**Kick-off: low-profile steering servo**

Our customer supplies steering kits to a large maker of 1/10 touring and drift cars, and renegotiates its prices every year. It needs a digital position servo for cars whose low deck has no room for a full-height one. Plan for 20,000 a year. Our ex-works price aim is 24 euros in the first year and 3% less in each of the next two, so the unit must leave us room to save.

**Performance at 6 V**
- Stall torque 1.37 N m, steady torque 0.46 N m, speed 667 degrees a second.
- Travel 180 degrees for 500 to 2500 µs, with the mechanism protected if it is pushed past that.
- The output must bear stall torque on a 20 mm horn.
- Free play at the output, motor held: 1.2 degrees at most.

**Fit**
- The case drops through a 40.5 x 20.5 mm window in a plate up to 3 mm thick, lead attached, and takes screws up to M4 on 48.6 x 10 mm centres.
- At most 22 mm below the plate's top face and 38 mm over all, output included.
- At most 75 g.
- Output: 25-tooth spline, 5.9 mm across and 4 mm long, with an M3 horn screw.
- Supply 4.8 to 6.0 V from the receiver through a three-way plug for 0.64 mm square pins at 2.54 mm pitch. The lead is at least 230 mm long.

**Use**
Dry, dusty tracks, 0 to 40 °C. No water rating is asked for. The car owner must be able to reach the gears with a screwdriver.

We have turning, milling, gear cutting, grinding, moulding and electronics assembly in house. Regular suppliers do castings, sintered and moulded metal, presswork, sheet metal, heat treatment, plating, rubber, springs, motors and bearings.

---

**Fitting 204 to 1 into a low case**

The window settles the plan size: 40 x 20 mm leaves 0.25 mm a side. The real problem is height. Motor, gears and output bearings all have to fit in 38 mm with the spline on top.

I start with the motor, because the price aim decides it. A brushless motor needs three half bridges and rotor sensing; a brushed iron-core one needs two half bridges and two wires. I take the brushed one, 17 mm across and 13 mm long, rated 22,700 rpm and 0.0096 N m at stall. A 20 mm long can would give torque more easily, but it would add 7 mm to a stack that comes out at 33.8 mm, and 40.8 is over the limit.

The speed asks for 22,700 / (667 / 6) = 204 to 1. Three stages would need about 5.9 each, and a last wheel of 59 teeth at module 0.5 is some 30 mm across in a 20 mm case. So there are four stages: 9:43, 11:46, 10:33 and 10:31. At 70% efficiency the output gets 0.0096 x 204 x 0.7 = 1.37 N m.

In a straight row, the four centre distances add up to 35.25 mm before I count half a motor and half an output gear. The train therefore folds back on itself. The first and third gears share a centre pin at y = 0.05, the second gear sits at y = -8.55, the motor at -7.75 and the output at 10.3. That puts the second pin almost over the motor shaft. Moving it sideways clear of the motor pinion takes at least 2.8 mm, and the 14.3 mm second wheel would then reach 9.9 mm from the centre line, leaving 0.1 mm for the case wall. Instead, a bridge over the motor pinion carries the second pin, and the second wheel is a bell that covers the bridge.

**Gears and pins under stall**

At the last mesh the tooth force is 1.37 / 0.00775 = 177 N. With a 3.5 mm face, module 0.5 and a form factor near 0.35, the root sees about 290 MPa. Free-cutting brass is near yield there, so the gears of stages two to four are case-hardened 16MnCr5. I estimate flank pressure at about 1,800 MPa at stall, which also calls for hard flanks and still has to be tested. The first mesh carries only 0.0096 / 0.00135 = 7 N, so the first wheel stays brass and its pinion is tempered steel.

The pinions are pressed into their wheels. The two lighter ones have plain ground stubs. The third carries about 0.48 N m, so its shortened teeth run on into a broached star.

The centre pin takes both meshes of the third gear on the same side: 177 + 67 = 244 N, leaving out friction. Standing free from the deck, a 2 mm pin would see 1,340 N mm, or 1,700 MPa, more than the core of a hardened pin bears. With its top held in the cover, the moment drops to about 510 N mm and the stress to 650 MPa. Both pins therefore end in brass bushes in the top cover. The centre pin stands over the motor space, where the deck is 1.7 mm thick, so it gets a foot 5 mm across and a flange that stops the press. The second pin is a bought 2 x 9 dowel, 2.1 mm deep in the bridge.

The pinion bores are 2.03 mm on 2.005 mm pins. We can't hone a bore that small, so they are reamed before hardening and gauged afterwards.

**The output**

One long plain bearing would be cheaper than two ball bearings, but its wear would go straight into steering play. I use two 6 x 10 x 2.5 bearings. The lower one sits on a boss of the deck, inside a recess under the gear, so it costs little height. Its load, with 177 / cos 20° = 188 N at the teeth and the horn force of 68.5 N at the spline's tip, is 188 x 5.7 / 7.5 + 68.5 x 6.95 / 7.5 = 206 N. The static rating is 218 N.

The output gear carries teeth, spline, bearing seats, a slot for the sensor coupler and a pad round the stop pin. The pad fills some tooth gaps, so a hob can't run through. Metal injection moulding forms teeth and spline together, and only the bearing seats are ground.

A 2 mm spring pin in the gear meets cupped posts in the top cover 97.5 degrees either side of neutral. Stall torque puts 1.37 / 0.0059 = 232 N on the pin, roughly 85 MPa on the post.

A potentiometer under the output reads the angle through an acetal coupler. A magnetic sensor would wear less, but the price aim favours the potentiometer, and its 220 degree track covers the 195 degrees between stops.

**One metal piece, two plastic ones**

The deck locates motor, pins and output, and it has to carry heat away. At steady torque the motor draws about a third of its 4 A, so it loses 1.33² x 1.5 = 2.7 W. I make the middle of the case metal. It holds about 6 cm³: 39 g in zinc, 16 g in aluminium. Zinc would take the servo from 65 to 88 g, so it is aluminium. A die casting would still need its bores and pin seats machined, so I mill the piece from extruded 6061 bar, in two setups and without draft. It is a costly piece, and a cast blank is the first saving to study for the price talks.

An all-metal case would add two more milled pieces, and the price rules that out. The covers are moulded in PA6-GF30. With the rod level with the spline's tip, the upper bearing puts up to about 177 N on its seat, 7 MPa over 10 x 2.5 mm. The tabs belong to the top cover. With a 20 mm horn pointing out over the nearer tab, the horn force puts 68.5 x 54.6 / 48.6 = 77 N on that tab.

Four 2 x 22 screws go in from below, through both lower pieces, and form their threads in the top cover. Their heads sit in corner recesses, inside the outline that passes the window. The joint above the middle case is a plain spigot, since only dust has to be kept out.

**Wires, assembly and service**

The control board lies beside the motor, 5.2 mm above the base. A foam pad in the bottom cover presses it up against ledges, so it needs no screws. Two wires go to the motor and three to the potentiometer. The bought 260 mm lead leaves through a rubber grommet squeezed between middle case and bottom cover.

Pins, motor and potentiometer go into the middle case first, then the soldered board and the bottom cover. The potentiometer is centred with a 1500 µs pulse. First gear, second gear, output and third gear drop in from above, greased, and the top cover closes the train. For service, the same four screws free both covers. The inner bearing rings are push fits, so the top cover lifts off by hand, then the third gear and the output.

**Check against the brief**

- Stall torque 1.37 N m: not shown, as it takes the full 70% efficiency, which is an estimate. 667 degrees a second: missed under any drag, since 22,700 rpm gives just that with none. The efficiency, and the speed under the gears' drag, are to be tested, and before release the motor must get the extra torque and speed that they call for.
- Steady 0.46 N m, up to 40 °C: to be tested for heat.
- Travel 180 degrees: met, with stops 7.5 degrees beyond each end; the controller's pulse scaling is to be tested. Whether the posts bear their 85 MPa when warm and moist isn't shown; that and running into a stop at speed are to be tested.
- Stall on a 20 mm horn: missed for a ball stud more than 1.2 mm above the spline's tip, where the lower bearing passes its static 218 N. With the rod level with the tip it takes 206 N, a margin of 5%, which a kerb strike can use up. Before release the lower bearing must get a higher static rating, chosen for the highest ball stud in the steering kits and a kerb strike on top; whether a larger one fits between the first wheel and the stop pin, and whether the upper one needs it too, has to be worked out.
- Free play: I expect 0.7 degrees, and 1.0 with every bore at its largest; to be tested.
- Window: case 40 x 20, met. Swinging it in lead first through a 3 mm plate is to be tried.
- Screws: met, 4.5 mm holes on 48.6 x 10.
- Height: met, 19.2 mm below the plate's top face and 33.8 mm over all.
- Mass: met, 65 g.
- Spline, horn thread, plug and supply: met, with 25 teeth on 5.9 x 4 mm, M3, three ways at 2.54 mm and 4.8 to 6 V. Lead: met, 260 mm.
- Dust: to be tested.
- Gears within reach of a screwdriver: met, four screws.
- Price: not costed. That has to be done before release, against 24 euros in the first year and 22.58 in the third. The brushed motor, potentiometer and moulded covers serve it.

Two weak spots remain. There is no fuse, and the winding bears stall for seconds only, so jammed steering could burn it and start a fire. The controller must therefore cut the motor to a third of full drive when the output stands still short of its commanded angle, which isn't in the design yet and has to be added before release; how soon it must do so, and whether the standing winding bears the remaining 2.7 W through a long jam, has to be tested, and the servo then holds only about 0.46 N m. A controller that fails with the motor switched on is not covered by that: it takes a fuse or a thermal cut-out in the motor's supply, still to be chosen and fitted before we release the servo. And the pinion bores rely on gauging after hardening, because we can't finish them hard. The model doesn't have the stronger lower bearing needed before release: it still has the one rated 218 N.

design.py (build123d, millimetres) builds the pieces and their assembly, and ends with product, the parts list, where each made piece names the folder of its shop programs. Its other words: bodies: what moves as one, the first standing still; joins: how the copies of a body hold; joints: a tree, each at 0 in the pose drawn; couples: gears, screws, belts and cables; cables: drawn only; order: each copy with the way it comes from, and how far; show: about six seconds of the product at work; in_place: wound, tied or threaded where it sits; yearly: how many are made in a year; spec: the ratings, loads, sizes and flows of such a product; drives: what moves each axis; tolerances: datums, sizes and fits that matter, by piece. Part 1 of 2:

FILE: design.py
"""Low-profile digital RC servo, 14 kg cm, 180 degrees: four spur stages in a three-part case."""
import functools
import math

from build123d import *


# Case. The three case pieces share one origin, the middle of the base; +y is the lead's end.
CASE_W, CASE_L, CASE_H, CORNER_R = 20, 40, 28.8, 0.8
BOTTOM_H = 3
SPLIT_Z = 18  # joint of middle case and top cover
WALL, INSIDE_R = 1.3, 0.4
ROOM_W, ROOM_L = CASE_W - 2 * WALL, CASE_L - 2 * WALL
SIDE_DRAFT, END_DRAFT, CORE_DRAFT = 2.5, 0.75, 1
SCREW_X, SCREW_Y = 7.7, 17.7
SCREWS = [(sx * SCREW_X, sy * SCREW_Y) for sx, sy in ((1, 1), (-1, -1), (-1, 1), (1, -1))]
SCREW_D, SCREW_L, SCREW_HEAD, SCREW_CLEAR, SCREW_PILOT = 2, 22, (3.8, 1.66), 2.2, 1.6
SMALL_D, SMALL_L, SMALL_HEAD, SMALL_CLEAR = 1.6, 3, (3.2, 1.3), 1.8  # ISO 7045 M1.6 x 3

# Top cover; the tabs have the hole pattern of a standard-size servo
TAB_Z, TAB_T, TAB_SPAN, TAB_R = 19.2, 2.5, 56.2, 2.1
TAB_HOLE, TAB_SLOT, TAB_THROAT_R, TAB_PITCH_X, TAB_PITCH_Y = 4.5, 2.4, 1, 10, 48.6
GUSSET_W, GUSSET_H, GUSSET_TIP = 1.2, 2.5, 23.8
SHOULDER_Z, EDGE_R, TAB_ROOT_R, DECK_CORNER_R, DECK_EDGE_R = 25.8, 0.3, 0.8, 0.5, 0.4
DECK_W, DECK_END, SLOPE_TOP, SLOPE_FOOT = 16.9, 19.7, -13.5, -18.2
STEP_R, STEP_H = 8.4, 0.4
COLLAR_D, COLLAR_H, COLLAR_SLANT, NOTCH_AT, NOTCH_R, SHAFT_HOLE = 12, 1, 0.9, 6.1, 1.05, 6.3
LABEL_W, LABEL_L, LABEL_R, LABEL_Y, LABEL_T = 13.2, 10.3, 1.2, -6.45, 0.1
CORNER_BOSS_R, SEAT_RING_D, BUSH_BOSS_D, RIB_T = 1.9, 12.2, 5.8, 0.9
STOP_ANGLE, STOP_R, STOP_PIN_D, STOP_PIN_L, STOP_PIN_IN, STOP_PAD_D = 97.5, 5.9, 2, 4, 2, 3.8
STOP_POST_L, STOP_CUP, SEAT_LEAD = 3.6, 0.6, 0.15

# Gears: module, teeth, profile shift; 20 degree involute, 204 to 1 in all
MOTOR_PINION, WHEEL_1 = (0.3, 9, 0.4), (0.3, 43, -0.4)
PINION_1, WHEEL_2 = (0.3, 11, 0.45), (0.3, 46, -0.2)
PINION_2, WHEEL_3 = (0.4, 10, 0.4), (0.4, 33, -0.35)
PINION_3, WHEEL_4 = (0.5, 10, 0.4), (0.5, 31, -0.4)
PRESSURE_ANGLE = 20
PINION_THINNING, WHEEL_THINNING = 0.01, 0.03  # backlash
FACE_1, FACE_2, FACE_3, FACE_4 = 1, 1.2, 2, 3.5
# Each pinion's stub is pressed through its wheel: outside diameter, the wheel's hole, thrust collar.
# The first two stubs are plain, h6 in H6, and are pressed in dry; the third, which carries most, is shortened teeth in a broached star.
PRESS_1, PRESS_2, PRESS_3, STAR_PLAY, STAR_MOUTH = 0.03, 0.023, 0.015, 0.01, 5.6
STUB_1, STUB_2, STUB_3 = (2.75 + PRESS_1, 2.75, 2.7), (3.2 + PRESS_2, 3.2, 3.1), (5.4, 4.5, 4)
LEAD_IN, LEAD_SLOPE, EDGE_BREAK, BORE_BREAK = 0.3, 15, 0.1, 0.15
# Both gear pins are 2 m6, the second a dowel to ISO 8734. The pinions run with 0.025 to 0.045 of play, of which their wheels' press takes up to 0.014.
PIN_HOLE, PIN_D, PIN_PILOT, SECOND_PIN_L, PIN_TOP = 2, 2.005, 1.5, 9, 27.5
RUNNING_BORE = 2.03  # of pinions and bushes; too fine to be honed here, it is reamed to size before a mild gas quench
# The centre pin stands over the motor, where the deck can't be deep: it has a wide foot, and a flange that stops the press and carries the first wheel.
PIN_FOOT, FOOT_PRESS, PIN_FLANGE, PIN_ROOT_R = (5, 1.6), 0.02, (6, 0.3), 0.15
BELL_D, BELL_BORE, BELL_TOP = 9.6, 7.2, 2  # second wheel
BUSH_D, BUSH_PRESS, BUSH_L, BUSH_FLANGE = 3.5, 0.03, 2, (4.2, 0.4)

# Axes along the centre line
OUTPUT_Y = 10.3
CENTRE_Y = OUTPUT_Y - PINION_3[0] * (PINION_3[1] + WHEEL_4[1]) / 2
SECOND_Y = CENTRE_Y - PINION_2[0] * (PINION_2[1] + WHEEL_3[1]) / 2
MOTOR_Y = CENTRE_Y - MOTOR_PINION[0] * (MOTOR_PINION[1] + WHEEL_1[1]) / 2

# Levels of the train. A gear that floats through all its end play still clears the toothed face above it by a collar's height.
DECK_Z, FLOOR_Z, BOSS_Z = 14.5, 16.2, 20.6  # underside and top of the gear deck, top of its two bosses
END_PLAY, COLLAR, NOSE = 0.15, 0.2, 0.1
FACE_GAP = END_PLAY + COLLAR
WHEEL_1_Z = FLOOR_Z + PIN_FLANGE[1]
WHEEL_2_Z = WHEEL_1_Z + FACE_1 + FACE_GAP
WHEEL_4_Z = WHEEL_2_Z + FACE_2 + FACE_GAP
WHEEL_3_Z = WHEEL_4_Z + FACE_4 + FACE_GAP
PINION_TOP_Z = WHEEL_3_Z + FACE_3 + COLLAR
BUSH_Z = PINION_TOP_Z + END_PLAY

# Output gear and its two bearings; both outer rings are home on their shoulders, and the end play lies under the upper inner ring
BEARING_BORE, BEARING_LAND, BEARING_D, BEARING_W = 6, 7.2, 10, 2.5  # MR106
UPPER_Z, LOWER_Z, RING_RELIEF = BUSH_Z, BOSS_Z - BEARING_W, 0.2
HUB_Z = UPPER_Z - END_PLAY
# The outer rings are pressed into cover and gear; the inner rings push on by hand, so that the gear lifts out.
METAL_PRESS, PLASTIC_PRESS, JOURNAL_D = 0.005, 0.06, BEARING_BORE - 0.01
SKIRT_D, HUB_D, RELIEF_D = 12, 6.5, 8.8
SPLINE_TEETH, SPLINE_D, SPLINE_ROOT, SPLINE_L = 25, 5.9, 5.1, 4  # standard 25T servo spline
SPLINE_TOP = CASE_H + COLLAR_H + SPLINE_L
HORN_THREAD, HORN_DEPTH, HORN_DRILL, HORN_SINK = 3, 6, 7, 3.9  # M3 for the horn's screw
COUPLER_L, COUPLER_W, COUPLER_H, COUPLER_PRESS, COUPLER_FLAT = 5.8, 3.2, 1.6, 0.08, 0.55
COUPLER_Z = BOSS_Z + RING_RELIEF

# Middle case
LIP_H, LIP_T, LIP_PLAY, LIP_CORNER = 0.8, 0.8, 0.06, 4.8  # spigot in the top cover
POCKET_R, POCKET_CORNER = 2.1, 4.7
SEAM = 0.2  # broken edge above the bottom cover
BRIDGE_D, WHEEL_1_ROOM, PINION_ROOM, PINION_ROOM_Z = 6.4, 13.6, 4, 18
BOSS_SHOULDER_D, POT_BORE, MOTOR_PILOT, POT_PILOT, PILOT_H = 6.8, 3.2, 5, 4, 1.2
REGISTER_Z, LEDGE_Z, POT_Z = 4, 6, 10.5  # ceilings of the three levels below the deck
BOARD_ROOM_Y, PARTS_ROOM_Y, LEDGE_W, NECK_W = 0, 1.4, 1, 6.6  # the board's ledge stays over 1 from the motor pads wherever the board lies
SPOT_FACE_D, SPOT_FACE = 4, 0.3  # seats of the motor screws
MOTOR_BORE, POT_POCKET, TAP_DEPTH, TAP_DRILL = 17.1, (10.2, 12), 3.3, 4

# Motor, potentiometer and board
MOTOR_D, MOTOR_L, MOTOR_CAP, MOTOR_SHAFT, MOTOR_SCREW_X = 17, 13, 1.6, 1.5, 5.5
MOTOR_HOLES = [(MOTOR_SCREW_X, MOTOR_Y), (-MOTOR_SCREW_X, MOTOR_Y), (0, MOTOR_Y - MOTOR_SCREW_X)]  # two screws and the pip
ROTOR_D, ROTOR_L, PILOT_PLAY, TERMINAL_ANGLE, TERMINAL_R = 11.6, 7, 0.04, 45, 9.4
MOTOR_PINION_Z, MOTOR_PINION_L, MOTOR_PINION_BORE = 15.9, 1.8, 1.485
MOTOR_PIP_H = 0.6  # a pip on the screws' circle clocks the motor
POT_W, POT_L, POT_PLATE, POT_SCREW_X, POT_SHAFT, POT_FLATS, POT_LUG_PITCH = 9.5, 11, 0.4, 6.7, 3, 1.3, 2.5
POT_LUG_Y, POT_LUG_L = 5.1, 1.4
PAD_W, PAD_L, PAD_T = 9, 9, 0.25
BOARD_T, BOARD_GAP, BOARD_PLAY = 0.8, 0.25, 0.2
BOARD_Z = LEDGE_Z - BOARD_T
# The bridge's four transistors squeeze a foam pad by a quarter, and it holds the board up against its ledges.
FOAM_W, FOAM_L, FOAM_T, BRIDGE_Y = 14, 4, 4, 6.7
LEAD_PADS, LEAD_HOLE = [(x, 14.8) for x in (2.2, 0, -2.2)], 0.9  # signal, plus, ground
MOTOR_PADS, MOTOR_HOLE = [(x, 3.6) for x in (4.6, -4.6)], 0.8
POT_PADS, POT_HOLE = [(x, 3.6) for x in (1.5, 0, -1.5)], 0.6  # ground, wiper, 3.3 V

# Bottom cover and grommet
BOTTOM_T, BOTTOM_DRAFT, RECESS_R, RECESS_H, RECESS_WALL = 1.2, 2, 2.15, 1.8, 1.05
BOTTOM_BEVEL = 0.8  # with the low boot, it lets the case swing lead first into a 40.5 window
WELL_D, WELL_H = 5, 0.4  # for the motor's rear bearing
POST_W, POST_L, POST_PLAY, BOARD_POSTS_Y = 1, 2, 0.1, (3.2, 12)
REGISTER_POST_L, REGISTER_POST_Y, REGISTER_POST_Z = 1.2, -12.7, 3.8
# The notch squeezes the grommet's neck on the lead, by a quarter of the rubber above and below it.
NOTCH, GROMMET_NECK, GROMMET_FLANGE, GROMMET_FLANGE_T = (6.6, 2.8), (6.9, 3.2), (7.4, 3.6), 0.9
BOOT, BOOT_L, BOOT_R, BOOT_TAPER = (8, 3.4), 3, 0.5, 2

# Lead, plug and twist tie
CORE_D = 1.6
MOTOR_WIRE_D, POT_WIRE_D, POT_WIRE_BOW = 1, 0.7, 5
PLUG_L, PLUG_T, PLUG_W, PLUG_PITCH, PLUG_REAR, PLUG_STEP = 13.5, 2.7, 7.9, 2.54, 4.8, 0.2  # JR servo plug
PLUG_AT, PLUG_TURN, PLUG_DIP, PLUG_LEAN = (-9.4, 35), -9, 13, 7
CONTACT_A, CONTACT_L, CONTACT_X = 1.8, 11.5, 1.2
TIE_AT, TIE_TURN, TIE_W, TIE_T, TIE_HALF, TIE_RISE, TIE_PITCH, TIE_SWAY = (-38.2, 29.6), 20, 1.7, 0.5, 4, 2.65, 1.9, 0.7
# The orange core from the grommet to the plug: x, y and how far the ribbon has rolled from flat on to its edge
LEAD_PATH = [
    (CORE_D, 24, 0), (0.2, 27, 25), (-2.8, 29.3, 62), (-6.1, 30.9, 88), (-9.2, 31.9, 99), (-13.3, 32.3, 99), (-17.9, 31.9, 98),
    (-23.4, 30.9, 97), (-28.8, 29.7, 95), (-33.6, 28.6, 92), (-37, 27.5, 90), (-41.5, 25.2, 88), (-47, 22.1, 84), (-51.5, 19.8, 81),
    (-55.1, 18.7, 78), (-57.9, 18.6, 75), (-60.4, 19.7, 75), (-61.7, 22, 80), (-61.1, 24.2, 90), (-59, 25.9, 98), (-55.2, 27.4, 100),
    (-49.8, 29.6, 100), (-45.2, 30.9, 98), (-40.7, 31.7, 94), (-36.1, 32.6, 90), (-31.6, 33.8, 90), (-27, 35.9, 92), (-22.9, 38.4, 96),
    (-20.4, 40.6, 100), (-18.6, 42.2, 104), (-16.7, 42.8, 105), (-15.2, 41.9, 96), (-15.1, 40.3, 84), (-16.5, 38.8, 85), (-20.6, 36.5, 91),
    (-25.2, 34.2, 93), (-29.7, 32.6, 92), (-34.3, 31.5, 90), (-39.8, 30.2, 86), (-44.3, 29.5, 81), (-48.9, 28.3, 79), (-53.4, 26.3, 79),
    (-56.1, 25.3, 80), (-58.4, 24.8, 83), (-59.8, 23.5, 92), (-59.6, 21.9, 101), (-58.2, 20.8, 104), (-56, 20.6, 102), (-51.5, 21.9, 99),
    (-47, 24.2, 96), (-42.5, 26.7, 92), (-38.4, 28.7, 90), (-33.8, 30.1, 90), (-29, 31.4, 87), (-25.2, 32.2, 84), (-19.7, 33, 82),
    (-14.8, 33.8, 82)]
LEAD_RISE = [0.7, 2.4, 3.9]  # of its last three points, towards the plug

UP, DOWN = (Align.CENTER, Align.CENTER, Align.MIN), (Align.CENTER, Align.CENTER, Align.MAX)
OVER = Rot(180, 0, 0)


def tan(degrees):
    return math.tan(math.radians(degrees))


def polar(radius, degrees):
    return radius * math.cos(math.radians(degrees)), radius * math.sin(math.radians(degrees))


def level(z):
    return Plane.XY.offset(z)


def tip_d(gear):
    module, teeth, shift = gear
    return module * (teeth + 2 + 2 * shift)


def root_d(gear):
    module, teeth, shift = gear
    return module * (teeth - 2.5 + 2 * shift)


def base_d(gear):
    return gear[0] * gear[1] * math.cos(math.radians(PRESSURE_ANGLE))


def half_tooth(gear, radius, thinning):
    """Half the angle that a tooth takes up at this radius."""
    module, teeth, shift = gear
    involute = lambda angle: math.tan(angle) - angle
    at_pitch = (math.pi / 2 + 2 * shift * tan(PRESSURE_ANGLE) - thinning / module) / teeth
    return math.degrees(at_pitch + involute(math.radians(PRESSURE_ANGLE)) - involute(math.acos(min(base_d(gear) / 2 / radius, 1))))


def gear_outline(gear, thinning):
    """Involute teeth with round roots, one tooth on +x."""
    module, teeth, _ = gear
    tip, root, pitch = tip_d(gear) / 2, root_d(gear) / 2, 360 / teeth
    foot = max(base_d(gear) / 2, root + 0.3 * module)
    flank = [(r, half_tooth(gear, r, thinning)) for r in (foot + (tip - foot) * k / 4 for k in range(5))]
    with BuildSketch() as outline:
        with BuildLine():
            for at in (k * pitch for k in range(teeth)):
                rising, falling = [polar(r, at - a) for r, a in flank], [polar(r, at + a) for r, a in flank[::-1]]
                Spline(*rising)
                ThreePointArc(rising[-1], polar(tip, at), falling[0])
                Spline(*falling)
                ThreePointArc(falling[-1], polar(root, at + pitch / 2), polar(foot, at + pitch - flank[0][1]))
        make_face()
    return outline.sketch


def star_corners(pinion, stub):
    """The broach's profile: the pinion's shortened teeth, tight on their ground tips and just clear of their flanks."""
    inner, outer = stub[1] / 2 - 0.03, (stub[0] - PRESS_3) / 2
    side = [(r, half_tooth(pinion, r, PINION_THINNING - STAR_PLAY)) for r in (inner, (inner + outer) / 2, outer)]
    tooth = [*((r, -a) for r, a in side), (outer, 0), *side[::-1]]
    return [polar(r, k * 360 / pinion[1] + a) for k in range(pinion[1]) for r, a in tooth]


def mouth(d, width):
    """The cone that chamfers a hole whose mouth looks up from z = 0."""
    with BuildPart() as cone:
        Cone(d / 2, d / 2 + width, width, align=DOWN)
    return cone.part


def drafted_block(width, y0, y1, z0, z1, side, near, far, corner):
    """A block whose sides and two ends lean in as they rise, with round upright corners."""
    rise = z1 - z0
    with BuildPart() as block:
        for z, w, a, b in ((z0, width, y0, y1), (z1, width - 2 * rise * tan(side), y0 + rise * tan(near), y1 - rise * tan(far))):
            with BuildSketch(level(z)), Locations((0, (a + b) / 2)):
                Rectangle(w, b - a)
        loft(ruled=True)
        fillet([e for e in block.edges() if e.bounding_box().size.Z > abs(rise) / 2], corner)
    return block.part


def pocket_outline(width, y0, y1, cut, radius, both_ends=True):
    """A pocket whose corners are cut off to pass the case screws."""
    x = width / 2
    half = [*([(x - cut, y0), (x, y0 + cut)] if both_ends else [(x, y0)]), (x, y1 - cut), (x - cut, y1)]
    with BuildSketch() as outline:
        Polygon(*half, *((-u, v) for u, v in half[::-1]), align=None)
        fillet(outline.vertices(), radius)
    return outline.sketch


def lip_outline(inset):
    return pocket_outline(ROOM_W - 2 * inset, -ROOM_L / 2 + inset, ROOM_L / 2 - inset, LIP_CORNER - inset * (2 - math.sqrt(2)), POCKET_R)


def raised_deck(top):
    slope = math.degrees(math.atan2(SLOPE_TOP - SLOPE_FOOT, CASE_H - SHOULDER_Z))
    with BuildPart() as deck:
        add(drafted_block(DECK_W, SLOPE_FOOT, DECK_END, SHOULDER_Z, top, SIDE_DRAFT, slope, SIDE_DRAFT, DECK_CORNER_R))
        fillet(deck.faces().sort_by(Axis.Z)[-1].edges(), DECK_EDGE_R)
    return deck.part


@functools.cache
def top_skin():
    """The top cover as one solid, before it is hollowed."""
    with BuildPart() as tabs:
        with BuildSketch(level(TAB_Z)):
            RectangleRounded(CASE_W, TAB_SPAN, TAB_R)
            with GridLocations(TAB_PITCH_X, TAB_PITCH_Y, 2, 2):
                Circle(TAB_HOLE / 2, mode=Mode.SUBTRACT)
            with GridLocations(TAB_PITCH_X, TAB_SPAN, 2, 2):
                Rectangle(TAB_SLOT, TAB_SPAN - TAB_PITCH_Y, mode=Mode.SUBTRACT)
        extrude(amount=TAB_T, taper=SIDE_DRAFT)
        for radius, row in ((TAB_THROAT_R, 0), (EDGE_R, -1)):  # throats, then mouths of the slots
            lips = [e for e in tabs.edges() if e.bounding_box().size.Z > 1 and abs(abs(abs(e.center().X) - TAB_PITCH_X / 2) - TAB_SLOT / 2) < 0.1]
            fillet(ShapeList(lips).group_by(lambda e: round(abs(e.center().Y)))[row], radius)
        fillet(tabs.faces().sort_by(Axis.Z)[-1].edges(), EDGE_R / 2)
    with BuildPart() as body:
        add(drafted_block(CASE_W, -CASE_L / 2, CASE_L / 2, TAB_Z, SHOULDER_Z, SIDE_DRAFT, END_DRAFT, END_DRAFT, CORNER_R))
        fillet(body.faces().sort_by(Axis.Z)[-1].edges(), EDGE_R / 2)
    with BuildPart() as roots:  # the end walls blend into the tabs
        add(body.part)
        with Locations((0, 0, TAB_Z)):
            Box(2 * CASE_W, TAB_SPAN, TAB_T, align=UP)
        fillet(roots.faces().filter_by(Axis.Z).sort_by(Axis.Z)[1].inner_wires()[0].edges(), TAB_ROOT_R)
        with BuildSketch(level(TAB_Z)):
            Rectangle(CASE_W, CASE_L + 2.5 * TAB_ROOT_R)
        extrude(amount=CASE_H - TAB_Z, taper=SIDE_DRAFT, mode=Mode.INTERSECT)
    with BuildPart() as deck:
        step_r = STEP_R + (CASE_H - SHOULDER_Z) * tan(SIDE_DRAFT)
        with BuildSketch(level(SHOULDER_Z)), Locations((0, OUTPUT_Y - CASE_L / 2)):  # the full height ends in a half circle round the shaft
            SlotCenterToCenter(CASE_L, 2 * step_r, rotation=90)
        extrude(amount=CASE_H - SHOULDER_Z, taper=SIDE_DRAFT)
        fillet(deck.faces().sort_by(Axis.Z)[-1].edges(), EDGE_R)
        add(raised_deck(CASE_H), mode=Mode.INTERSECT)
        add(raised_deck(CASE_H - STEP_H))
    with BuildPart() as collar:
        with Locations((0, OUTPUT_Y, CASE_H)):
            Cone(COLLAR_D / 2, COLLAR_D / 2 - COLLAR_SLANT, COLLAR_H, align=UP)
            with PolarLocations(NOTCH_AT, 4):
                Cone(NOTCH_R, NOTCH_R + COLLAR_SLANT, COLLAR_H, align=UP, mode=Mode.SUBTRACT)
    with BuildPart() as gusset:
        foot, root = TAB_Z + TAB_T, CASE_L / 2 - WALL / 2
        with BuildSketch(Plane.YZ):
            Polygon((root, foot), (GUSSET_TIP, foot), (root, foot + GUSSET_H), align=None)
        extrude(amount=GUSSET_W / 2, both=True)
        fillet([e for e in gusset.edges() if min(e.bounding_box().size.Y, e.bounding_box().size.Z) > 1], EDGE_R)
    with BuildPart() as skin:
        with BuildSketch(level(SPLIT_Z)):
            RectangleRounded(CASE_W, CASE_L, CORNER_R)
        extrude(amount=TAB_Z - SPLIT_Z)
        add([tabs.part, roots.part, deck.part, collar.part, gusset.part, mirror(gusset.part, Plane.XZ, mode=Mode.PRIVATE)])
    return skin.part


def top_room():
    """The hollow of the top cover, with its bosses, ribs and stop posts left standing."""
    shoulder, ceiling = SHOULDER_Z - WALL, CASE_H - WALL
    slope = math.degrees(math.atan2(SLOPE_TOP - SLOPE_FOOT, CASE_H - SHOULDER_Z))
    with BuildPart() as room:
        for block in (drafted_block(ROOM_W, -ROOM_L / 2, ROOM_L / 2, SPLIT_Z, shoulder, 2, END_DRAFT, END_DRAFT, CORNER_R),
                      drafted_block(DECK_W - 2 * WALL, SLOPE_FOOT + WALL / 3, DECK_END - WALL - INSIDE_R / 2, shoulder, ceiling, CORE_DRAFT, slope, CORE_DRAFT, CORNER_R)):
            add(block)
            fillet(room.faces().sort_by(Axis.Z)[-1].edges(), INSIDE_R)
        with BuildSketch(level(SPLIT_Z)):  # corner bosses for the case screws
            with GridLocations(2 * (SCREW_X + CORNER_BOSS_R), 2 * (SCREW_Y + CORNER_BOSS_R), 2, 2):
                RectangleRounded(4 * CORNER_BOSS_R, 4 * CORNER_BOSS_R, CORNER_BOSS_R)
        extrude(amount=ceiling - SPLIT_Z, taper=-END_DRAFT, mode=Mode.SUBTRACT)
        for y, d, z in ((OUTPUT_Y, SEAT_RING_D, BUSH_Z), (CENTRE_Y, BUSH_BOSS_D, BUSH_Z + BUSH_FLANGE[1]), (SECOND_Y, BUSH_BOSS_D, BUSH_Z + BUSH_FLANGE[1])):
            with Locations((0, y, z)):
                Cone(d / 2, d / 2 + (ceiling - z) * tan(CORE_DRAFT), ceiling - z, align=UP, mode=Mode.SUBTRACT)
        rib_z = BUSH_Z + 2 * BUSH_FLANGE[1]
        with BuildSketch(level(rib_z)):  # ribs tie the pin bosses to the bearing seat and the walls
            with Locations((0, (OUTPUT_Y + SECOND_Y) / 2)):
                Rectangle(RIB_T, OUTPUT_Y - SECOND_Y)
            with Locations((0, CENTRE_Y), (0, SECOND_Y)):
                Rectangle(DECK_W, RIB_T)
        extrude(amount=ceiling - rib_z, taper=-CORE_DRAFT, mode=Mode.SUBTRACT)
        post_z = WHEEL_4_Z + FACE_4 + FACE_GAP
        for side in (1, -1):  # stop posts, cupped for the pin
            at_stop = Location((0, OUTPUT_Y), 90 - side * STOP_ANGLE)
            with BuildSketch(level(post_z)):
                with Locations(at_stop), Locations((BEARING_D / 2 + 0.1, -side * ((STOP_PIN_D + STOP_POST_L) / 2 - STOP_CUP))):
                    Rectangle(CASE_W / 4, STOP_POST_L, align=(Align.MIN, Align.CENTER))
            extrude(amount=ceiling - post_z, taper=-END_DRAFT, mode=Mode.SUBTRACT)
            with Locations(at_stop), Locations((STOP_R, 0, post_z)):
                Cylinder(STOP_PIN_D / 2, STOP_PIN_L - STOP_PIN_IN, align=UP)
    return room.part


def make_top_cover():
    seat, seat_z = (BEARING_D - PLASTIC_PRESS) / 2, UPPER_Z + BEARING_W
    with BuildPart() as cover:
        add(top_skin())
        add(top_room(), mode=Mode.SUBTRACT)
        with BuildSketch(Plane.YZ.shift_origin((0, OUTPUT_Y, 0))):  # way in between the posts, bearing seat, relief for the inner ring, shaft hole
            Polygon((0, SPLIT_Z), (seat + SEAT_LEAD + (BUSH_Z - SPLIT_Z) * tan(END_DRAFT), SPLIT_Z), (seat + SEAT_LEAD, BUSH_Z), (seat, BUSH_Z + 2 * SEAT_LEAD), (seat, seat_z),
                    (RELIEF_D / 2, seat_z), (RELIEF_D / 2 - RING_RELIEF, seat_z + RING_RELIEF), (SHAFT_HOLE / 2, seat_z + RING_RELIEF),
                    (SHAFT_HOLE / 2, CASE_H + COLLAR_H), (0, CASE_H + COLLAR_H), align=None)
        revolve(axis=Axis((0, OUTPUT_Y, 0), (0, 0, 1)), mode=Mode.SUBTRACT)
        with Locations((0, CENTRE_Y, BUSH_Z), (0, SECOND_Y, BUSH_Z)):
            Cylinder(BUSH_D / 2, BUSH_L + 0.1, align=UP, mode=Mode.SUBTRACT)
        with Locations(*((x, y, SPLIT_Z) for x, y in SCREWS)):  # cored pilots for the thread-forming screws
            Cone(SCREW_PILOT / 2 + 0.03, SCREW_PILOT / 2 - 0.03, RECESS_H + SCREW_L + 0.7 - SPLIT_Z, align=UP, mode=Mode.SUBTRACT)
            Cone(SCREW_D / 2, SCREW_PILOT / 2, 0.2, align=UP, mode=Mode.SUBTRACT)
    return cover.part


def register_outline():
    return pocket_outline(ROOM_W, -ROOM_L / 2, ROOM_L / 2, POCKET_CORNER, POCKET_R)


def board_room_outline():
    return pocket_outline(ROOM_W, BOARD_ROOM_Y, ROOM_L / 2, POCKET_CORNER, POCKET_R, both_ends=False)


def parts_room_outline():
    return pocket_outline(ROOM_W, PARTS_ROOM_Y, ROOM_L / 2 - LEDGE_W, POCKET_CORNER + LEDGE_W / 2, POCKET_R, both_ends=False)


def deep_room_outline():
    """Motor bore and potentiometer pocket, joined by a neck under the centre pin."""
    with BuildSketch() as outline:
        with Locations((0, MOTOR_Y)):
            Circle(MOTOR_BORE / 2)
        with Locations((0, OUTPUT_Y)):
            RectangleRounded(*POT_POCKET, POCKET_R)
        with Locations((0, (MOTOR_Y + OUTPUT_Y) / 2)):
            Rectangle(NECK_W, OUTPUT_Y - MOTOR_Y)
    return outline.sketch


def bridge_outline():
    with BuildSketch() as outline:
        with Locations((0, SECOND_Y)):
            Circle(BRIDGE_D / 2)
        with Locations((0, CENTRE_Y)):
            Circle(WHEEL_1_ROOM / 2, mode=Mode.SUBTRACT)
    return outline.sketch


def make_middle_case():
    with BuildPart() as case:
        with BuildSketch(level(BOTTOM_H)):
            RectangleRounded(CASE_W, CASE_L, CORNER_R)
        extrude(amount=SPLIT_Z - BOTTOM_H)
        chamfer(case.faces().sort_by(Axis.Z)[0].edges(), SEAM)
        extrude(level(SPLIT_Z) * lip_outline(LIP_PLAY), LIP_H, (0, 0, 1))
        chamfer(case.faces().sort_by(Axis.Z)[-1].edges(), LEAD_IN)
        extrude(level(FLOOR_Z) * lip_outline(LIP_PLAY + LIP_T), BOSS_Z - FLOOR_Z, (0, 0, 1), mode=Mode.SUBTRACT)
        with Locations((0, OUTPUT_Y, FLOOR_Z)):  # boss for the lower bearing
            Cylinder(BOSS_SHOULDER_D / 2, LOWER_Z - FLOOR_Z, align=UP)
            Cylinder(JOURNAL_D / 2, BOSS_Z - FLOOR_Z, align=UP)
        chamfer(case.faces().sort_by(Axis.Z)[-1].edges(), LEAD_IN)
        extrude(level(FLOOR_Z) * bridge_outline(), BOSS_Z - FLOOR_Z, (0, 0, 1))
        for outline, ceiling in ((register_outline(), REGISTER_Z), (board_room_outline(), LEDGE_Z), (parts_room_outline(), POT_Z), (deep_room_outline(), DECK_Z)):
            extrude(outline, ceiling, (0, 0, 1), mode=Mode.SUBTRACT)
        with Locations((0, CASE_L / 2, BOTTOM_H)):  # upper half of the grommet's notch
            Box(NOTCH[0], 4 * WALL, NOTCH[1], mode=Mode.SUBTRACT)
        for y, d in ((OUTPUT_Y, POT_PILOT), (MOTOR_Y, MOTOR_PILOT)):
            with Locations(Pos(0, y, DECK_Z) * OVER):
                Cylinder(d / 2, PILOT_H, align=DOWN, mode=Mode.SUBTRACT)
                add(mouth(d, LEAD_IN), mode=Mode.SUBTRACT)
        with Locations((0, MOTOR_Y, DECK_Z)):  # the pinion's room opens through the side of the bridge
            Cylinder(PINION_ROOM / 2, PINION_ROOM_Z - DECK_Z, align=UP, mode=Mode.SUBTRACT)
        for d, places in ((POT_BORE, [(0, OUTPUT_Y)]), (PIN_PILOT, [(0, SECOND_Y)]), (SCREW_CLEAR, SCREWS), (SMALL_CLEAR, MOTOR_HOLES)):
            with Locations(*places):
                Cylinder(d / 2, BOSS_Z, align=UP, mode=Mode.SUBTRACT)
        with Locations((MOTOR_SCREW_X, MOTOR_Y, FLOOR_Z), (-MOTOR_SCREW_X, MOTOR_Y, FLOOR_Z)):
            Cylinder(SPOT_FACE_D / 2, SPOT_FACE, align=DOWN, mode=Mode.SUBTRACT)
        # The centre pin's foot goes through the deck; the second pin stops on a shoulder, clear of the motor pinion.
        for y, d, top, bottom in ((CENTRE_Y, PIN_FOOT[0], FLOOR_Z, DECK_Z), (SECOND_Y, PIN_HOLE, BOSS_Z, PIN_TOP - SECOND_PIN_L)):
            with Locations((0, y, top)):
                Cylinder(d / 2, top - bottom, align=DOWN, mode=Mode.SUBTRACT)
                add(mouth(d, EDGE_BREAK), mode=Mode.SUBTRACT)
        with Locations((POT_SCREW_X, OUTPUT_Y, POT_Z), (-POT_SCREW_X, OUTPUT_Y, POT_Z)):  # M1.6
            Cylinder(SMALL_D / 2, TAP_DEPTH, align=UP, mode=Mode.SUBTRACT)
            Cylinder(1.25 / 2, TAP_DRILL, align=UP, mode=Mode.SUBTRACT)
    return case.part


@functools.cache
def bottom_skin():
    """The bottom cover as one solid, with the open corner recesses for the screw heads."""
    with BuildPart() as skin:
        with BuildSketch(level(BOTTOM_H)):
            RectangleRounded(CASE_W, CASE_L, CORNER_R)
        extrude(amount=-BOTTOM_H, taper=BOTTOM_DRAFT)
        with BuildSketch(level(RECESS_H)):
            with GridLocations(2 * (SCREW_X + RECESS_R), 2 * (SCREW_Y + RECESS_R), 2, 2):
                RectangleRounded(4 * RECESS_R, 4 * RECESS_R, RECESS_R)
        extrude(amount=-RECESS_H, taper=-BOTTOM_DRAFT, mode=Mode.SUBTRACT)
        chamfer([e for e in skin.faces().sort_by(Axis.Z)[0].edges() if e.length > 4 * RECESS_R], BOTTOM_BEVEL)
    return skin.part


def make_bottom_cover():
    post_x = ROOM_W / 2 - POST_PLAY - POST_W / 2
    with BuildPart() as room:
        with BuildSketch(level(BOTTOM_H)):
            RectangleRounded(ROOM_W, ROOM_L, CORNER_R)
            with GridLocations(2 * (SCREW_X + RECESS_R + RECESS_WALL), 2 * (SCREW_Y + RECESS_R + RECESS_WALL), 2, 2):
                RectangleRounded(4 * (RECESS_R + RECESS_WALL), 4 * (RECESS_R + RECESS_WALL), RECESS_R + RECESS_WALL, mode=Mode.SUBTRACT)
        extrude(amount=BOTTOM_T - BOTTOM_H, taper=END_DRAFT)
        fillet(room.faces().sort_by(Axis.Z)[0].edges(), INSIDE_R)
    with BuildPart() as cover:
        add(bottom_skin())
        add(room.part, mode=Mode.SUBTRACT)
        with Locations((0, MOTOR_Y, BOTTOM_T)):
            Cone(WELL_D / 2, WELL_D / 2 + WELL_H, WELL_H, align=DOWN, mode=Mode.SUBTRACT)
        # Four posts catch the board if it is knocked off its ledges; with two short ones they locate the cover in the middle case.
        for top, length, places in ((BOARD_Z - BOARD_PLAY, POST_L, BOARD_POSTS_Y), (REGISTER_POST_Z, REGISTER_POST_L, [REGISTER_POST_Y])):
            with BuildSketch(level(BOTTOM_H)):
                with Locations(*((side * post_x, y) for side in (1, -1) for y in places)):
                    Rectangle(POST_W, length)
            extrude(amount=top - BOTTOM_H, taper=BOTTOM_DRAFT)
            with BuildSketch(level(BOTTOM_H)):  # each stands on a rib of the wall
                with Locations(*((side * (post_x + WALL / 4), y) for side in (1, -1) for y in places)):
                    Rectangle(POST_W + WALL / 2, length)
            extrude(amount=BOTTOM_T - BOTTOM_H, taper=-END_DRAFT)
        with Locations((0, CASE_L / 2, BOTTOM_H)):  # lower half of the grommet's notch
            Box(NOTCH[0], 4 * WALL, NOTCH[1], mode=Mode.SUBTRACT)
        with Locations(*SCREWS):
            Cylinder(SCREW_CLEAR / 2, BOTTOM_H, align=UP, mode=Mode.SUBTRACT)
    return cover.part


def spline_outline():
    pitch = 360 / SPLINE_TEETH
    tooth = ((SPLINE_ROOT / 2, -0.42 * pitch), (SPLINE_D / 2, -0.12 * pitch), (SPLINE_D / 2, 0.12 * pitch), (SPLINE_ROOT / 2, 0.42 * pitch))
    with BuildSketch() as outline:
        Polygon(*(polar(r, 90 + k * pitch + a) for k in range(SPLINE_TEETH) for r, a in tooth), align=None)
    return outline.sketch


def output_gear_body(stock=0.0):
    """The output gear as moulded, z = 0 under its skirt; stock is left on the two bearing seats."""
    wheel, seat, seat_end, spline, top = (z - LOWER_Z for z in (WHEEL_4_Z, HUB_Z, UPPER_Z + BEARING_W, SPLINE_TOP - SPLINE_L, SPLINE_TOP))
    seat_r, bore_r, bore_h = JOURNAL_D / 2 + stock, (BEARING_D - METAL_PRESS) / 2 - stock, BEARING_W
    with BuildPart() as spline_end:
        extrude(level(spline) * spline_outline(), SPLINE_L, (0, 0, 1), taper=0.3)
        with BuildSketch(Plane.XZ):  # the teeth are bevelled to lead the horn on
            Polygon((0, spline), (SPLINE_D, spline), (SPLINE_D / 2, top - 0.2), (SPLINE_ROOT / 2 - 0.08, top), (0, top), align=None)
        revolve(axis=Axis.Z, mode=Mode.INTERSECT)
    with BuildPart() as gear:
        extrude(level(wheel) * gear_outline(WHEEL_4, WHEEL_THINNING), FACE_4, (0, 0, 1))
        with Locations((0, STOP_R, wheel)):  # pad round the stop pin, among teeth that never mesh
            Cylinder(STOP_PAD_D / 2, FACE_4, align=UP)
        with BuildSketch(Plane.XZ):
            Polygon((0, 0), (SKIRT_D / 2, 0), (SKIRT_D / 2, wheel + FACE_4), (HUB_D / 2, wheel + FACE_4), (HUB_D / 2, seat), (seat_r, seat),
                    (seat_r, seat_end), (SPLINE_D / 2 + 0.02, seat_end + LEAD_IN), (SPLINE_D / 2 + 0.005, spline), (0, spline), align=None)
        revolve(axis=Axis.Z)
        add(spline_end.part)
        with BuildSketch(Plane.XZ):  # recess for the lower bearing, relieved over its inner ring
            Polygon((0, 0), (BEARING_D / 2 + 0.2, 0), (bore_r, 0.2 + stock), (bore_r, bore_h), (RELIEF_D / 2, bore_h), (RELIEF_D / 2, bore_h + RING_RELIEF), (0, bore_h + RING_RELIEF), align=None)
        revolve(axis=Axis.Z, mode=Mode.SUBTRACT)
        with BuildSketch(level(COUPLER_Z - LOWER_Z)):
            SlotOverall(COUPLER_L, COUPLER_W)
        extrude(amount=COUPLER_H, mode=Mode.SUBTRACT)
        with Locations((0, STOP_R, wheel + FACE_4)):
            Cylinder(STOP_PIN_D / 2, STOP_PIN_IN, align=DOWN, mode=Mode.SUBTRACT)
    return gear.part


def make_output_gear():
    with BuildPart() as gear:
        add(output_gear_body())
        with Locations((0, 0, SPLINE_TOP - LOWER_Z)):
            CounterSinkHole(HORN_THREAD / 2, HORN_SINK / 2, HORN_DEPTH, counter_sink_angle=90)
            Hole(2.5 / 2, HORN_DRILL)
    return gear.part


def make_motor_pinion():
    with BuildPart() as pinion:
        extrude(gear_outline(MOTOR_PINION, PINION_THINNING), MOTOR_PINION_L, (0, 0, 1))
        Cylinder(MOTOR_PINION_BORE / 2, MOTOR_PINION_L, align=UP, mode=Mode.SUBTRACT)
        with Locations(OVER, Pos(0, 0, MOTOR_PINION_L)):
            add(mouth(MOTOR_PINION_BORE, EDGE_BREAK), mode=Mode.SUBTRACT)
    return pinion.part


# Lengths of each compound pinion: thrust nose, full teeth, stub in the wheel, thrust collar
PINION_1_L = (NOSE, WHEEL_4_Z - NOSE - WHEEL_1_Z - FACE_1, FACE_1, 0)
PINION_2_L = (NOSE, PINION_TOP_Z - NOSE - BOSS_Z - COLLAR - BELL_TOP, BELL_TOP + COLLAR, 0)
PINION_3_L = (0, WHEEL_3_Z - WHEEL_4_Z, FACE_3, COLLAR)
BELL_H = BOSS_Z + COLLAR + BELL_TOP - WHEEL_2_Z


def stub_profile(stub, lengths, stock=0.0):
    """Radius and height along a stub, from the wheel's shoulder over the lead-in to the collar; stock is for grinding."""
    nose, teeth, seat, collar = lengths
    shoulder, end, radius = nose + teeth, nose + teeth + seat, stub[0] / 2
    side = [(radius + stock, shoulder), (radius + stock, end - LEAD_IN - stock / tan(LEAD_SLOPE)), (radius - LEAD_IN * tan(LEAD_SLOPE), end)]
    return side + ([(stub[2] / 2, end), (stub[2] / 2, end + collar)] if collar else [])


def compound_pinion(gear, stub, lengths):
    """The nose stands on z = 0, with the full teeth and then the stub above it."""
    nose, teeth, length, outside = lengths[0], lengths[1], sum(lengths), tip_d(gear)
    foot = [(stub[2] / 2, 0), (stub[2] / 2, nose)] if nose else []
    with BuildPart() as pinion:
        extrude(gear_outline(gear, PINION_THINNING), length, (0, 0, 1))
        with BuildSketch(Plane.XZ):
            Polygon((0, 0), *foot, (outside, nose), (outside, nose + teeth), *stub_profile(stub, lengths), (0, length), align=None)
        revolve(axis=Axis.Z, mode=Mode.INTERSECT)
        Cylinder(RUNNING_BORE / 2, length, align=UP, mode=Mode.SUBTRACT)
        with Locations(OVER, Pos(0, 0, length)):
            add(mouth(RUNNING_BORE, BORE_BREAK), mode=Mode.SUBTRACT)
    return pinion.part


def make_first_pinion():
    return compound_pinion(PINION_1, STUB_1, PINION_1_L)


def make_second_pinion():
    return compound_pinion(PINION_2, STUB_2, PINION_2_L)


def make_third_pinion():
    return compound_pinion(PINION_3, STUB_3, PINION_3_L)


def make_first_wheel():
    with BuildPart() as wheel:
        extrude(gear_outline(WHEEL_1, WHEEL_THINNING), FACE_1, (0, 0, 1))
        Cylinder(STUB_1[1] / 2, FACE_1, align=UP, mode=Mode.SUBTRACT)
        with Locations((0, 0, FACE_1)):
            add(mouth(STUB_1[1], EDGE_BREAK), mode=Mode.SUBTRACT)
    return wheel.part


def make_third_wheel():
    with BuildPart() as wheel:
        extrude(gear_outline(WHEEL_3, WHEEL_THINNING), FACE_3, (0, 0, 1))
        with BuildSketch():
            Polygon(*star_corners(PINION_3, STUB_3), align=None)
            Circle(STUB_3[1] / 2)
        extrude(amount=FACE_3, mode=Mode.SUBTRACT)
        with Locations(OVER):  # one cone centres the stub and bevels all the star's teeth
            add(mouth(STUB_3[1], (STAR_MOUTH - STUB_3[1]) / 2), mode=Mode.SUBTRACT)
    return wheel.part


def make_second_wheel():
    """A bell that covers the bridge over the motor pinion."""
    with BuildPart() as wheel:
        extrude(gear_outline(WHEEL_2, WHEEL_THINNING), FACE_2, (0, 0, 1))
        Cylinder(BELL_D / 2, BELL_H, align=UP)
        Cylinder(BELL_BORE / 2, BELL_H - BELL_TOP, align=UP, mode=Mode.SUBTRACT)
        Cylinder(STUB_2[1] / 2, BELL_H, align=UP, mode=Mode.SUBTRACT)
        with Locations((0, 0, BELL_H)):
            add(mouth(STUB_2[1], BORE_BREAK), mode=Mode.SUBTRACT)
    return wheel.part


def make_pin_bush():
    # The knurl that holds its shank in the cover is drawn plain
    with BuildPart() as bush:
        Cylinder((BUSH_D + BUSH_PRESS) / 2, BUSH_L, align=UP)
        chamfer(bush.edges().sort_by(Axis.Z)[-1], LEAD_IN)
        Cylinder(BUSH_FLANGE[0] / 2, BUSH_FLANGE[1], align=UP)
        Cylinder(RUNNING_BORE / 2, BUSH_L, align=UP, mode=Mode.SUBTRACT)
        with Locations(OVER):
            add(mouth(RUNNING_BORE, LEAD_IN), mode=Mode.SUBTRACT)
    return bush.part


def centre_pin_profile(stock=0.0):
    """Radius and height from the foot's end to the tip, z = 0 under the flange; stock is for grinding."""
    foot, shank, lead = (PIN_FOOT[0] + FOOT_PRESS) / 2, PIN_D / 2, LEAD_IN * tan(2 * LEAD_SLOPE)
    flange_r, flange_h, tip = PIN_FLANGE[0] / 2, PIN_FLANGE[1], PIN_TOP - FLOOR_Z
    return [(foot - lead, -PIN_FOOT[1]), (foot + stock, LEAD_IN - PIN_FOOT[1] + stock), (foot + stock, -stock), (flange_r, -stock),
            (flange_r, flange_h + stock), (shank + stock, flange_h + stock), (shank + stock, tip - LEAD_IN - stock), (shank - lead, tip)]


def make_centre_pin():
    side = centre_pin_profile()
    with BuildPart() as pin:
        with BuildSketch(Plane.XZ) as section:
            Polygon((0, side[0][1]), *side, (0, side[-1][1]), align=None)
            fillet(section.vertices().sort_by_distance((PIN_D / 2, PIN_FLANGE[1]))[0], PIN_ROOT_R)
        revolve(axis=Axis.Z)
    return pin.part


def make_coupler():
    with BuildPart() as coupler:
        with BuildSketch():
            SlotOverall(COUPLER_L + COUPLER_PRESS, COUPLER_W + COUPLER_PRESS)
            Rectangle(COUPLER_L - 2 * COUPLER_FLAT, COUPLER_L, mode=Mode.INTERSECT)  # flat ends leave room for the gate
            Rectangle(POT_SHAFT + 0.05, POT_FLATS - COUPLER_PRESS * 0.75, mode=Mode.SUBTRACT)
        extrude(amount=COUPLER_H)
    return coupler.part


def make_grommet():
    """Along z, from the case's outer face: boot above, neck and inner flange below."""
    with BuildPart() as grommet:
        with BuildSketch():
            RectangleRounded(*BOOT, BOOT_R)
        extrude(amount=BOOT_L, taper=BOOT_TAPER)
        with BuildSketch():
            RectangleRounded(*GROMMET_NECK, 0.3)
        extrude(amount=-WALL)
        with BuildSketch(level(-WALL)):
            RectangleRounded(*GROMMET_FLANGE, 0.5)
        extrude(amount=-GROMMET_FLANGE_T)
        with BuildSketch():
            SlotOverall(3 * CORE_D, CORE_D)
        extrude(amount=BOOT_L, both=True, mode=Mode.SUBTRACT)
    return grommet.part


def board_outline():
    with BuildSketch() as outline:
        add(pocket_outline(ROOM_W - 2 * BOARD_GAP, BOARD_ROOM_Y + BOARD_GAP, ROOM_L / 2 - BOARD_GAP, POCKET_CORNER - BOARD_GAP / 2, POCKET_R - BOARD_GAP, both_ends=False))
        with Locations((0, MOTOR_Y)):
            Circle(MOTOR_D / 2 + 2 * BOARD_GAP, mode=Mode.SUBTRACT)
    return outline.sketch


def make_control_board():
    with BuildPart() as board:
        extrude(board_outline(), BOARD_T, (0, 0, 1))
        for pads, hole in ((LEAD_PADS, LEAD_HOLE), (MOTOR_PADS, MOTOR_HOLE), (POT_PADS, POT_HOLE)):
            with Locations(*pads):
                Cylinder(hole / 2, BOARD_T, align=UP, mode=Mode.SUBTRACT)
    return board.part


def film(width, length, corner, thickness):
    with BuildPart() as sheet:
        with BuildSketch():
            RectangleRounded(width, length, corner)
        extrude(amount=thickness)
    return sheet.part


def make_label():
    return film(LABEL_W, LABEL_L, LABEL_R, LABEL_T)


def make_insulating_pad():
    return film(PAD_W, PAD_L, LABEL_R, PAD_T)


def make_board_pad():
    return film(FOAM_W, FOAM_L, LABEL_R, FOAM_T)


def make_motor_can():
    """Its front face lies on z = 0."""
    with BuildPart() as can:
        Cylinder(MOTOR_D / 2, MOTOR_L - MOTOR_CAP, align=DOWN)
        fillet(can.faces().sort_by(Axis.Z)[-1].edges(), 0.6)
        Cylinder(MOTOR_D / 2 - 0.3, MOTOR_L, align=DOWN)  # brush cap
        Cylinder((MOTOR_PILOT - PILOT_PLAY) / 2, PILOT_H - 0.2, align=UP)
        chamfer(can.faces().sort_by(Axis.Z)[-1].edges(), EDGE_BREAK)
        with Locations((0, -MOTOR_SCREW_X)):
            Cone(SMALL_D / 2, SMALL_D / 2 - EDGE_BREAK, MOTOR_PIP_H, align=UP)
        with Locations((0, 0, -MOTOR_L)):
            Cylinder(2, 0.5, align=DOWN)  # rear bearing
            with PolarLocations(TERMINAL_R, 2, 90 - TERMINAL_ANGLE, 4 * TERMINAL_ANGLE):
                Box(2, 1.2, 0.3, align=(Align.MAX, Align.CENTER, Align.MIN))  # solder tags
        with Locations((0, 0, -2.4)):
            Cylinder(ROTOR_D / 2 + 0.25, MOTOR_L - 3.4, align=DOWN, mode=Mode.SUBTRACT)
        with Locations((0, 0, PILOT_H)):
            Cylinder(MOTOR_SHAFT / 2 + 0.02, MOTOR_L + PILOT_H + 0.1, align=DOWN, mode=Mode.SUBTRACT)
        with GridLocations(2 * MOTOR_SCREW_X, 0, 2, 1):
            Cylinder(SMALL_D / 2, 2.1, align=DOWN, mode=Mode.SUBTRACT)
    return can.part


def make_motor_rotor():
    with BuildPart() as rotor:
        with BuildSketch(level(-2.7)):
            Circle(ROTOR_D / 2)
            with PolarLocations(ROTOR_D / 2, 3):
                Rectangle(ROTOR_D / 2, 1.2, mode=Mode.SUBTRACT)
        extrude(amount=-ROTOR_L)
        with Locations((0, 0, -2.7 - ROTOR_L)):
            Cylinder(1.6, 2, align=DOWN)  # commutator
        with Locations((0, 0, -MOTOR_L)):
            Cylinder(MOTOR_SHAFT / 2, MOTOR_L + MOTOR_PINION_Z + MOTOR_PINION_L - DECK_Z, align=UP)
        chamfer(rotor.faces().sort_by(Axis.Z)[-1].edges(), 0.15)
    return rotor.part


def make_potentiometer_body():
    """Its ears seat on z = 0."""
    high = DECK_Z - POT_Z
    with BuildPart() as pot:
        with BuildSketch() as body:
            RectangleRounded(POT_W, POT_L, 1.2)
        extrude(amount=high - 0.1)
        Cylinder(POT_PILOT / 2 - 1.5 * PILOT_PLAY, high + PILOT_H - 0.2, align=UP)
        chamfer(pot.faces().sort_by(Axis.Z)[-1].edges(), EDGE_BREAK)
        with BuildSketch():
            add(body.sketch)
            SlotCenterToCenter(2 * POT_SCREW_X, SMALL_HEAD[0])
            with GridLocations(2 * POT_SCREW_X, 0, 2, 1):
                Circle(SMALL_CLEAR / 2, mode=Mode.SUBTRACT)
        extrude(amount=-POT_PLATE)
        with Locations((0, POT_LUG_Y, -POT_PLATE)), GridLocations(POT_LUG_PITCH, 0, 3, 1):
            Box(1, 0.3, POT_LUG_L, align=DOWN)
        with Locations((0, 0, 1)):
            Cylinder(POT_SHAFT / 2 + 0.02, high + PILOT_H, align=UP, mode=Mode.SUBTRACT)
    return pot.part


def make_potentiometer_shaft():
    top = COUPLER_Z + COUPLER_H - 0.2 - POT_Z
    with BuildPart() as shaft:
        with Locations((0, 0, 1)):
            Cylinder(POT_SHAFT / 2, top - 1, align=UP)
        with Locations((0, 0, BOSS_Z - POT_Z)), GridLocations(0, POT_FLATS + POT_SHAFT, 1, 2):
            Box(POT_SHAFT, POT_SHAFT, top, align=UP, mode=Mode.SUBTRACT)
        chamfer(shaft.faces().sort_by(Axis.Z)[-1].edges(), 0.2)
    return shaft.part

def bearing_ring(inside, outside, seat):
    with BuildPart() as ring:
        with BuildSketch():
            Circle(outside / 2)
            Circle(inside / 2, mode=Mode.SUBTRACT)
        extrude(amount=BEARING_W)
        chamfer([e for e in ring.edges().filter_by(GeomType.CIRCLE) if abs(e.radius - seat / 2) < 0.01], 0.12)
    return ring.part


def make_bearing_inner_ring():
    return bearing_ring(BEARING_BORE, BEARING_LAND, BEARING_BORE)


def make_bearing_outer_ring():
    # Balls and cage are drawn as part of this ring
    return bearing_ring(BEARING_LAND + 0.1, BEARING_D, BEARING_D)


def make_second_pin():
    with BuildPart() as pin:
        Cylinder(PIN_D / 2, SECOND_PIN_L, align=DOWN)
        for end in pin.faces().filter_by(Axis.Z):
            chamfer(end.edges(), LEAD_IN * tan(LEAD_SLOPE), LEAD_IN, reference=end)
    return pin.part


def make_stop_pin():
    # Drawn as it sits, sprung shut to the size of its hole
    with BuildPart() as pin:
        Cylinder(STOP_PIN_D / 2, STOP_PIN_L, align=UP)
        chamfer(pin.edges().filter_by(GeomType.CIRCLE), 0.15)
        Cylinder(0.3 * STOP_PIN_D, STOP_PIN_L, align=UP, mode=Mode.SUBTRACT)
        with Locations((0, -STOP_PIN_D / 2)):
            Box(0.18, STOP_PIN_D, STOP_PIN_L, align=UP, mode=Mode.SUBTRACT)
    return pin.part


def pan_screw(d, length, head, point):
    with BuildPart() as screw:
        Cylinder(head[0] / 2, head[1], align=UP)
        fillet(screw.faces().sort_by(Axis.Z)[-1].edges(), 0.5 * head[1])
        Cylinder(d / 2, length - point[0], align=DOWN)
        with Locations((0, 0, -length)):
            Cone(point[1] / 2, d / 2, point[0], align=UP)
        for plane in (Plane.XZ, Plane.YZ):  # cross recess
            with BuildSketch(plane):
                Polygon((-0.2 * d, 0.3 * head[1]), (0.2 * d, 0.3 * head[1]), (0.5 * d, head[1]), (-0.5 * d, head[1]), align=None)
            extrude(amount=0.12 * d, both=True, mode=Mode.SUBTRACT)
    return screw.part


def make_case_screw():
    return pan_screw(SCREW_D, SCREW_L, SCREW_HEAD, (1.6, 0.4))


def make_small_screw():
    return pan_screw(SMALL_D, SMALL_L, SMALL_HEAD, (0.19, 1.2))


def make_plug_housing():
    """Along x from the wires' end; the latch windows face -y."""
    along = (Align.MIN, Align.CENTER, Align.CENTER)
    with BuildPart() as plug:
        Box(PLUG_L, PLUG_T, PLUG_W, align=along)
        with BuildSketch(Plane.YZ.offset(PLUG_REAR)):  # the nose is thinner, and two bevels key it in the receiver
            with Locations((PLUG_T / 2, 0)):
                Rectangle(2 * PLUG_STEP, PLUG_W)
            with Locations((PLUG_T / 2 - PLUG_STEP, PLUG_W / 2), (PLUG_T / 2 - PLUG_STEP, -PLUG_W / 2)):
                Rectangle(0.4, 0.4, rotation=45)
        extrude(amount=PLUG_L, mode=Mode.SUBTRACT)
        for z in (-PLUG_PITCH, 0, PLUG_PITCH):
            with Locations((0, 0, z)):
                Box(CONTACT_X + CONTACT_L, CONTACT_A, CONTACT_A, align=along, mode=Mode.SUBTRACT)
                Box(PLUG_L, 1, 1, align=along, mode=Mode.SUBTRACT)
            with BuildSketch(Plane.XZ.offset(CONTACT_A / 2)):
                with Locations((PLUG_REAR + 0.6, z)):
                    Rectangle(5, 1.6, align=(Align.MIN, Align.CENTER))
                    Rectangle(3, 1, align=(Align.MIN, Align.CENTER), mode=Mode.SUBTRACT)
            extrude(amount=PLUG_T, mode=Mode.SUBTRACT)
        with Locations((PLUG_REAR / 2, -PLUG_T / 2, -PLUG_W / 4)), GridLocations(0.85, 0, 3, 1):  # three dimples on the grip
            Box(0.6, 0.4, 2, mode=Mode.SUBTRACT)
    return plug.part


def make_plug_contact():
    with BuildPart() as contact:
        with BuildSketch(Plane.YZ):
            Rectangle(CONTACT_A, CONTACT_A)
            Rectangle(0.7, 0.7, mode=Mode.SUBTRACT)  # takes a 0.64 square pin
        extrude(amount=CONTACT_L)
        with Locations((CONTACT_L / 2, -CONTACT_A / 2, 0)):
            Box(CONTACT_L / 4, CONTACT_A, CONTACT_A, mode=Mode.SUBTRACT)  # open between crimp and socket
    return contact.part


def make_twist_tie():
    """Two turns round the four strands, which run along x, with a long and a short tail."""
    wound = []
    for angle in range(60, 720, 20):  # a rounded square
        y, z = polar(sum(abs(v) ** 3.6 for v in polar(1, angle)) ** (-1 / 3.6), angle)
        wound.append((TIE_PITCH * (min(angle, 600) - 60) / 360 + TIE_SWAY * z - 1.2 * max(y * z, 0) ** 2, TIE_HALF * y, BOTTOM_H + TIE_RISE * z))
    long_tail, short_tail = [(-6.1, 5, 1), (-4.6, 5.5, 3.2), (-3, 5, 4.8), (-1.4, 4.1, 5.5)], [(2.1, TIE_HALF + 0.1, 3.8)]
    points = [Vector(p) for p in (*long_tail, *wound, *short_tail)]
    with BuildPart() as tie:
        for k, point in enumerate(points):
            heading = (points[min(k + 1, len(points) - 1)] - points[max(k - 1, 0)]).normalized()
            across = (Vector(1, 0, 0) - heading * heading.X).normalized()
            with BuildSketch(Plane(point, across, heading)):
                SlotOverall(TIE_W, TIE_T)
        loft()
    return tie.part


def meshed(turn, gear, mate, toward):
    """The turn of a mate that lies in the direction toward from a gear, tooth in gap."""
    return toward + 180 + 180 / mate[1] - (turn - toward) * gear[1] / mate[1]


TURN_3 = meshed(0, WHEEL_4, PINION_3, -90)
TURN_2 = meshed(TURN_3, WHEEL_3, PINION_2, -90)
TURN_1 = meshed(TURN_2, WHEEL_2, PINION_1, 90)
TURN_MOTOR = meshed(TURN_1, WHEEL_1, MOTOR_PINION, -90)
PLUG_POSE = Rot(0, 0, PLUG_TURN) * Rot(0, PLUG_DIP, 0) * Rot(PLUG_LEAN, 0, 0)
PLUG_PLACE = Pos(*PLUG_AT, -(PLUG_POSE * Pos(PLUG_L, -PLUG_T / 2, -PLUG_W / 2)).position.Z) * PLUG_POSE


def on_axis(y, z, turn=0.0):
    return Location((0, y, z), (0, 0, turn))


def lead_core(k):
    """One core of the ribbon, from its pad through the grommet to its contact: 1 signal, 0 plus, -1 ground."""
    plan = [Vector(x, y, BOTTOM_H) for x, y, _ in LEAD_PATH]
    rises = [0] * (len(plan) - len(LEAD_RISE)) + LEAD_RISE
    points = []
    for i, (place, (_, _, roll)) in enumerate(zip(plan, LEAD_PATH)):
        heading = (plan[min(i + 1, len(plan) - 1)] - plan[i - 1]).normalized() if i else Vector(0, 1, 0)
        flat, upright = polar(CORE_D, roll)
        points.append(place + heading.cross(Vector(0, 0, 1)) * flat * (k - 1) + Vector(0, 0, upright * k + rises[i]))
    mouth, contact = ((PLUG_PLACE * Pos(x, 0, k * PLUG_PITCH)).position for x in (0, CONTACT_X))
    ways = [Vector(0, 1, 0), *((b - a).normalized() for a, b in zip(points, [*points[2:], mouth]))]
    into_plug = (contact - mouth).normalized()
    inside = [((*LEAD_PADS[1 - k], BOARD_Z), (0, 0.3, -1)), ((k * CORE_D, ROOM_L / 2 - GROMMET_FLANGE_T, BOTTOM_H), (0, 1, 0))]
    return [["case", [round(v, 3) for v in p], [round(v, 3) for v in way]] for p, way in [*inside, *zip(points, ways), (mouth, into_plug), (contact, into_plug)]]


def motor_wire(k):
    side = (1, -1)[k]
    x, y = polar(TERMINAL_R - 0.4, 90 - side * TERMINAL_ANGLE)
    return [["case", [x, MOTOR_Y + y, DECK_Z - MOTOR_L + 0.3], [0, 1, 0]], ["case", [*MOTOR_PADS[k], BOARD_Z], [-0.2 * side, 0.2, 1]]]


def pot_wire(k):
    """Its bow lets the board swing out, clear of the potentiometer's screws."""
    x, z = (1 - k) * POT_LUG_PITCH, POT_Z - POT_PLATE - POT_LUG_L + POT_WIRE_D / 2
    pad_x, pad_y = POT_PADS[k]
    return [["case", [x, OUTPUT_Y + POT_LUG_Y - 0.15, z], [0, -1, 0]], ["case", [pad_x + POT_WIRE_BOW, OUTPUT_Y - 1.5, z - 0.8], [0, -1, 0]],
            ["case", [pad_x, pad_y, LEDGE_Z], [0, 0, -1]]]
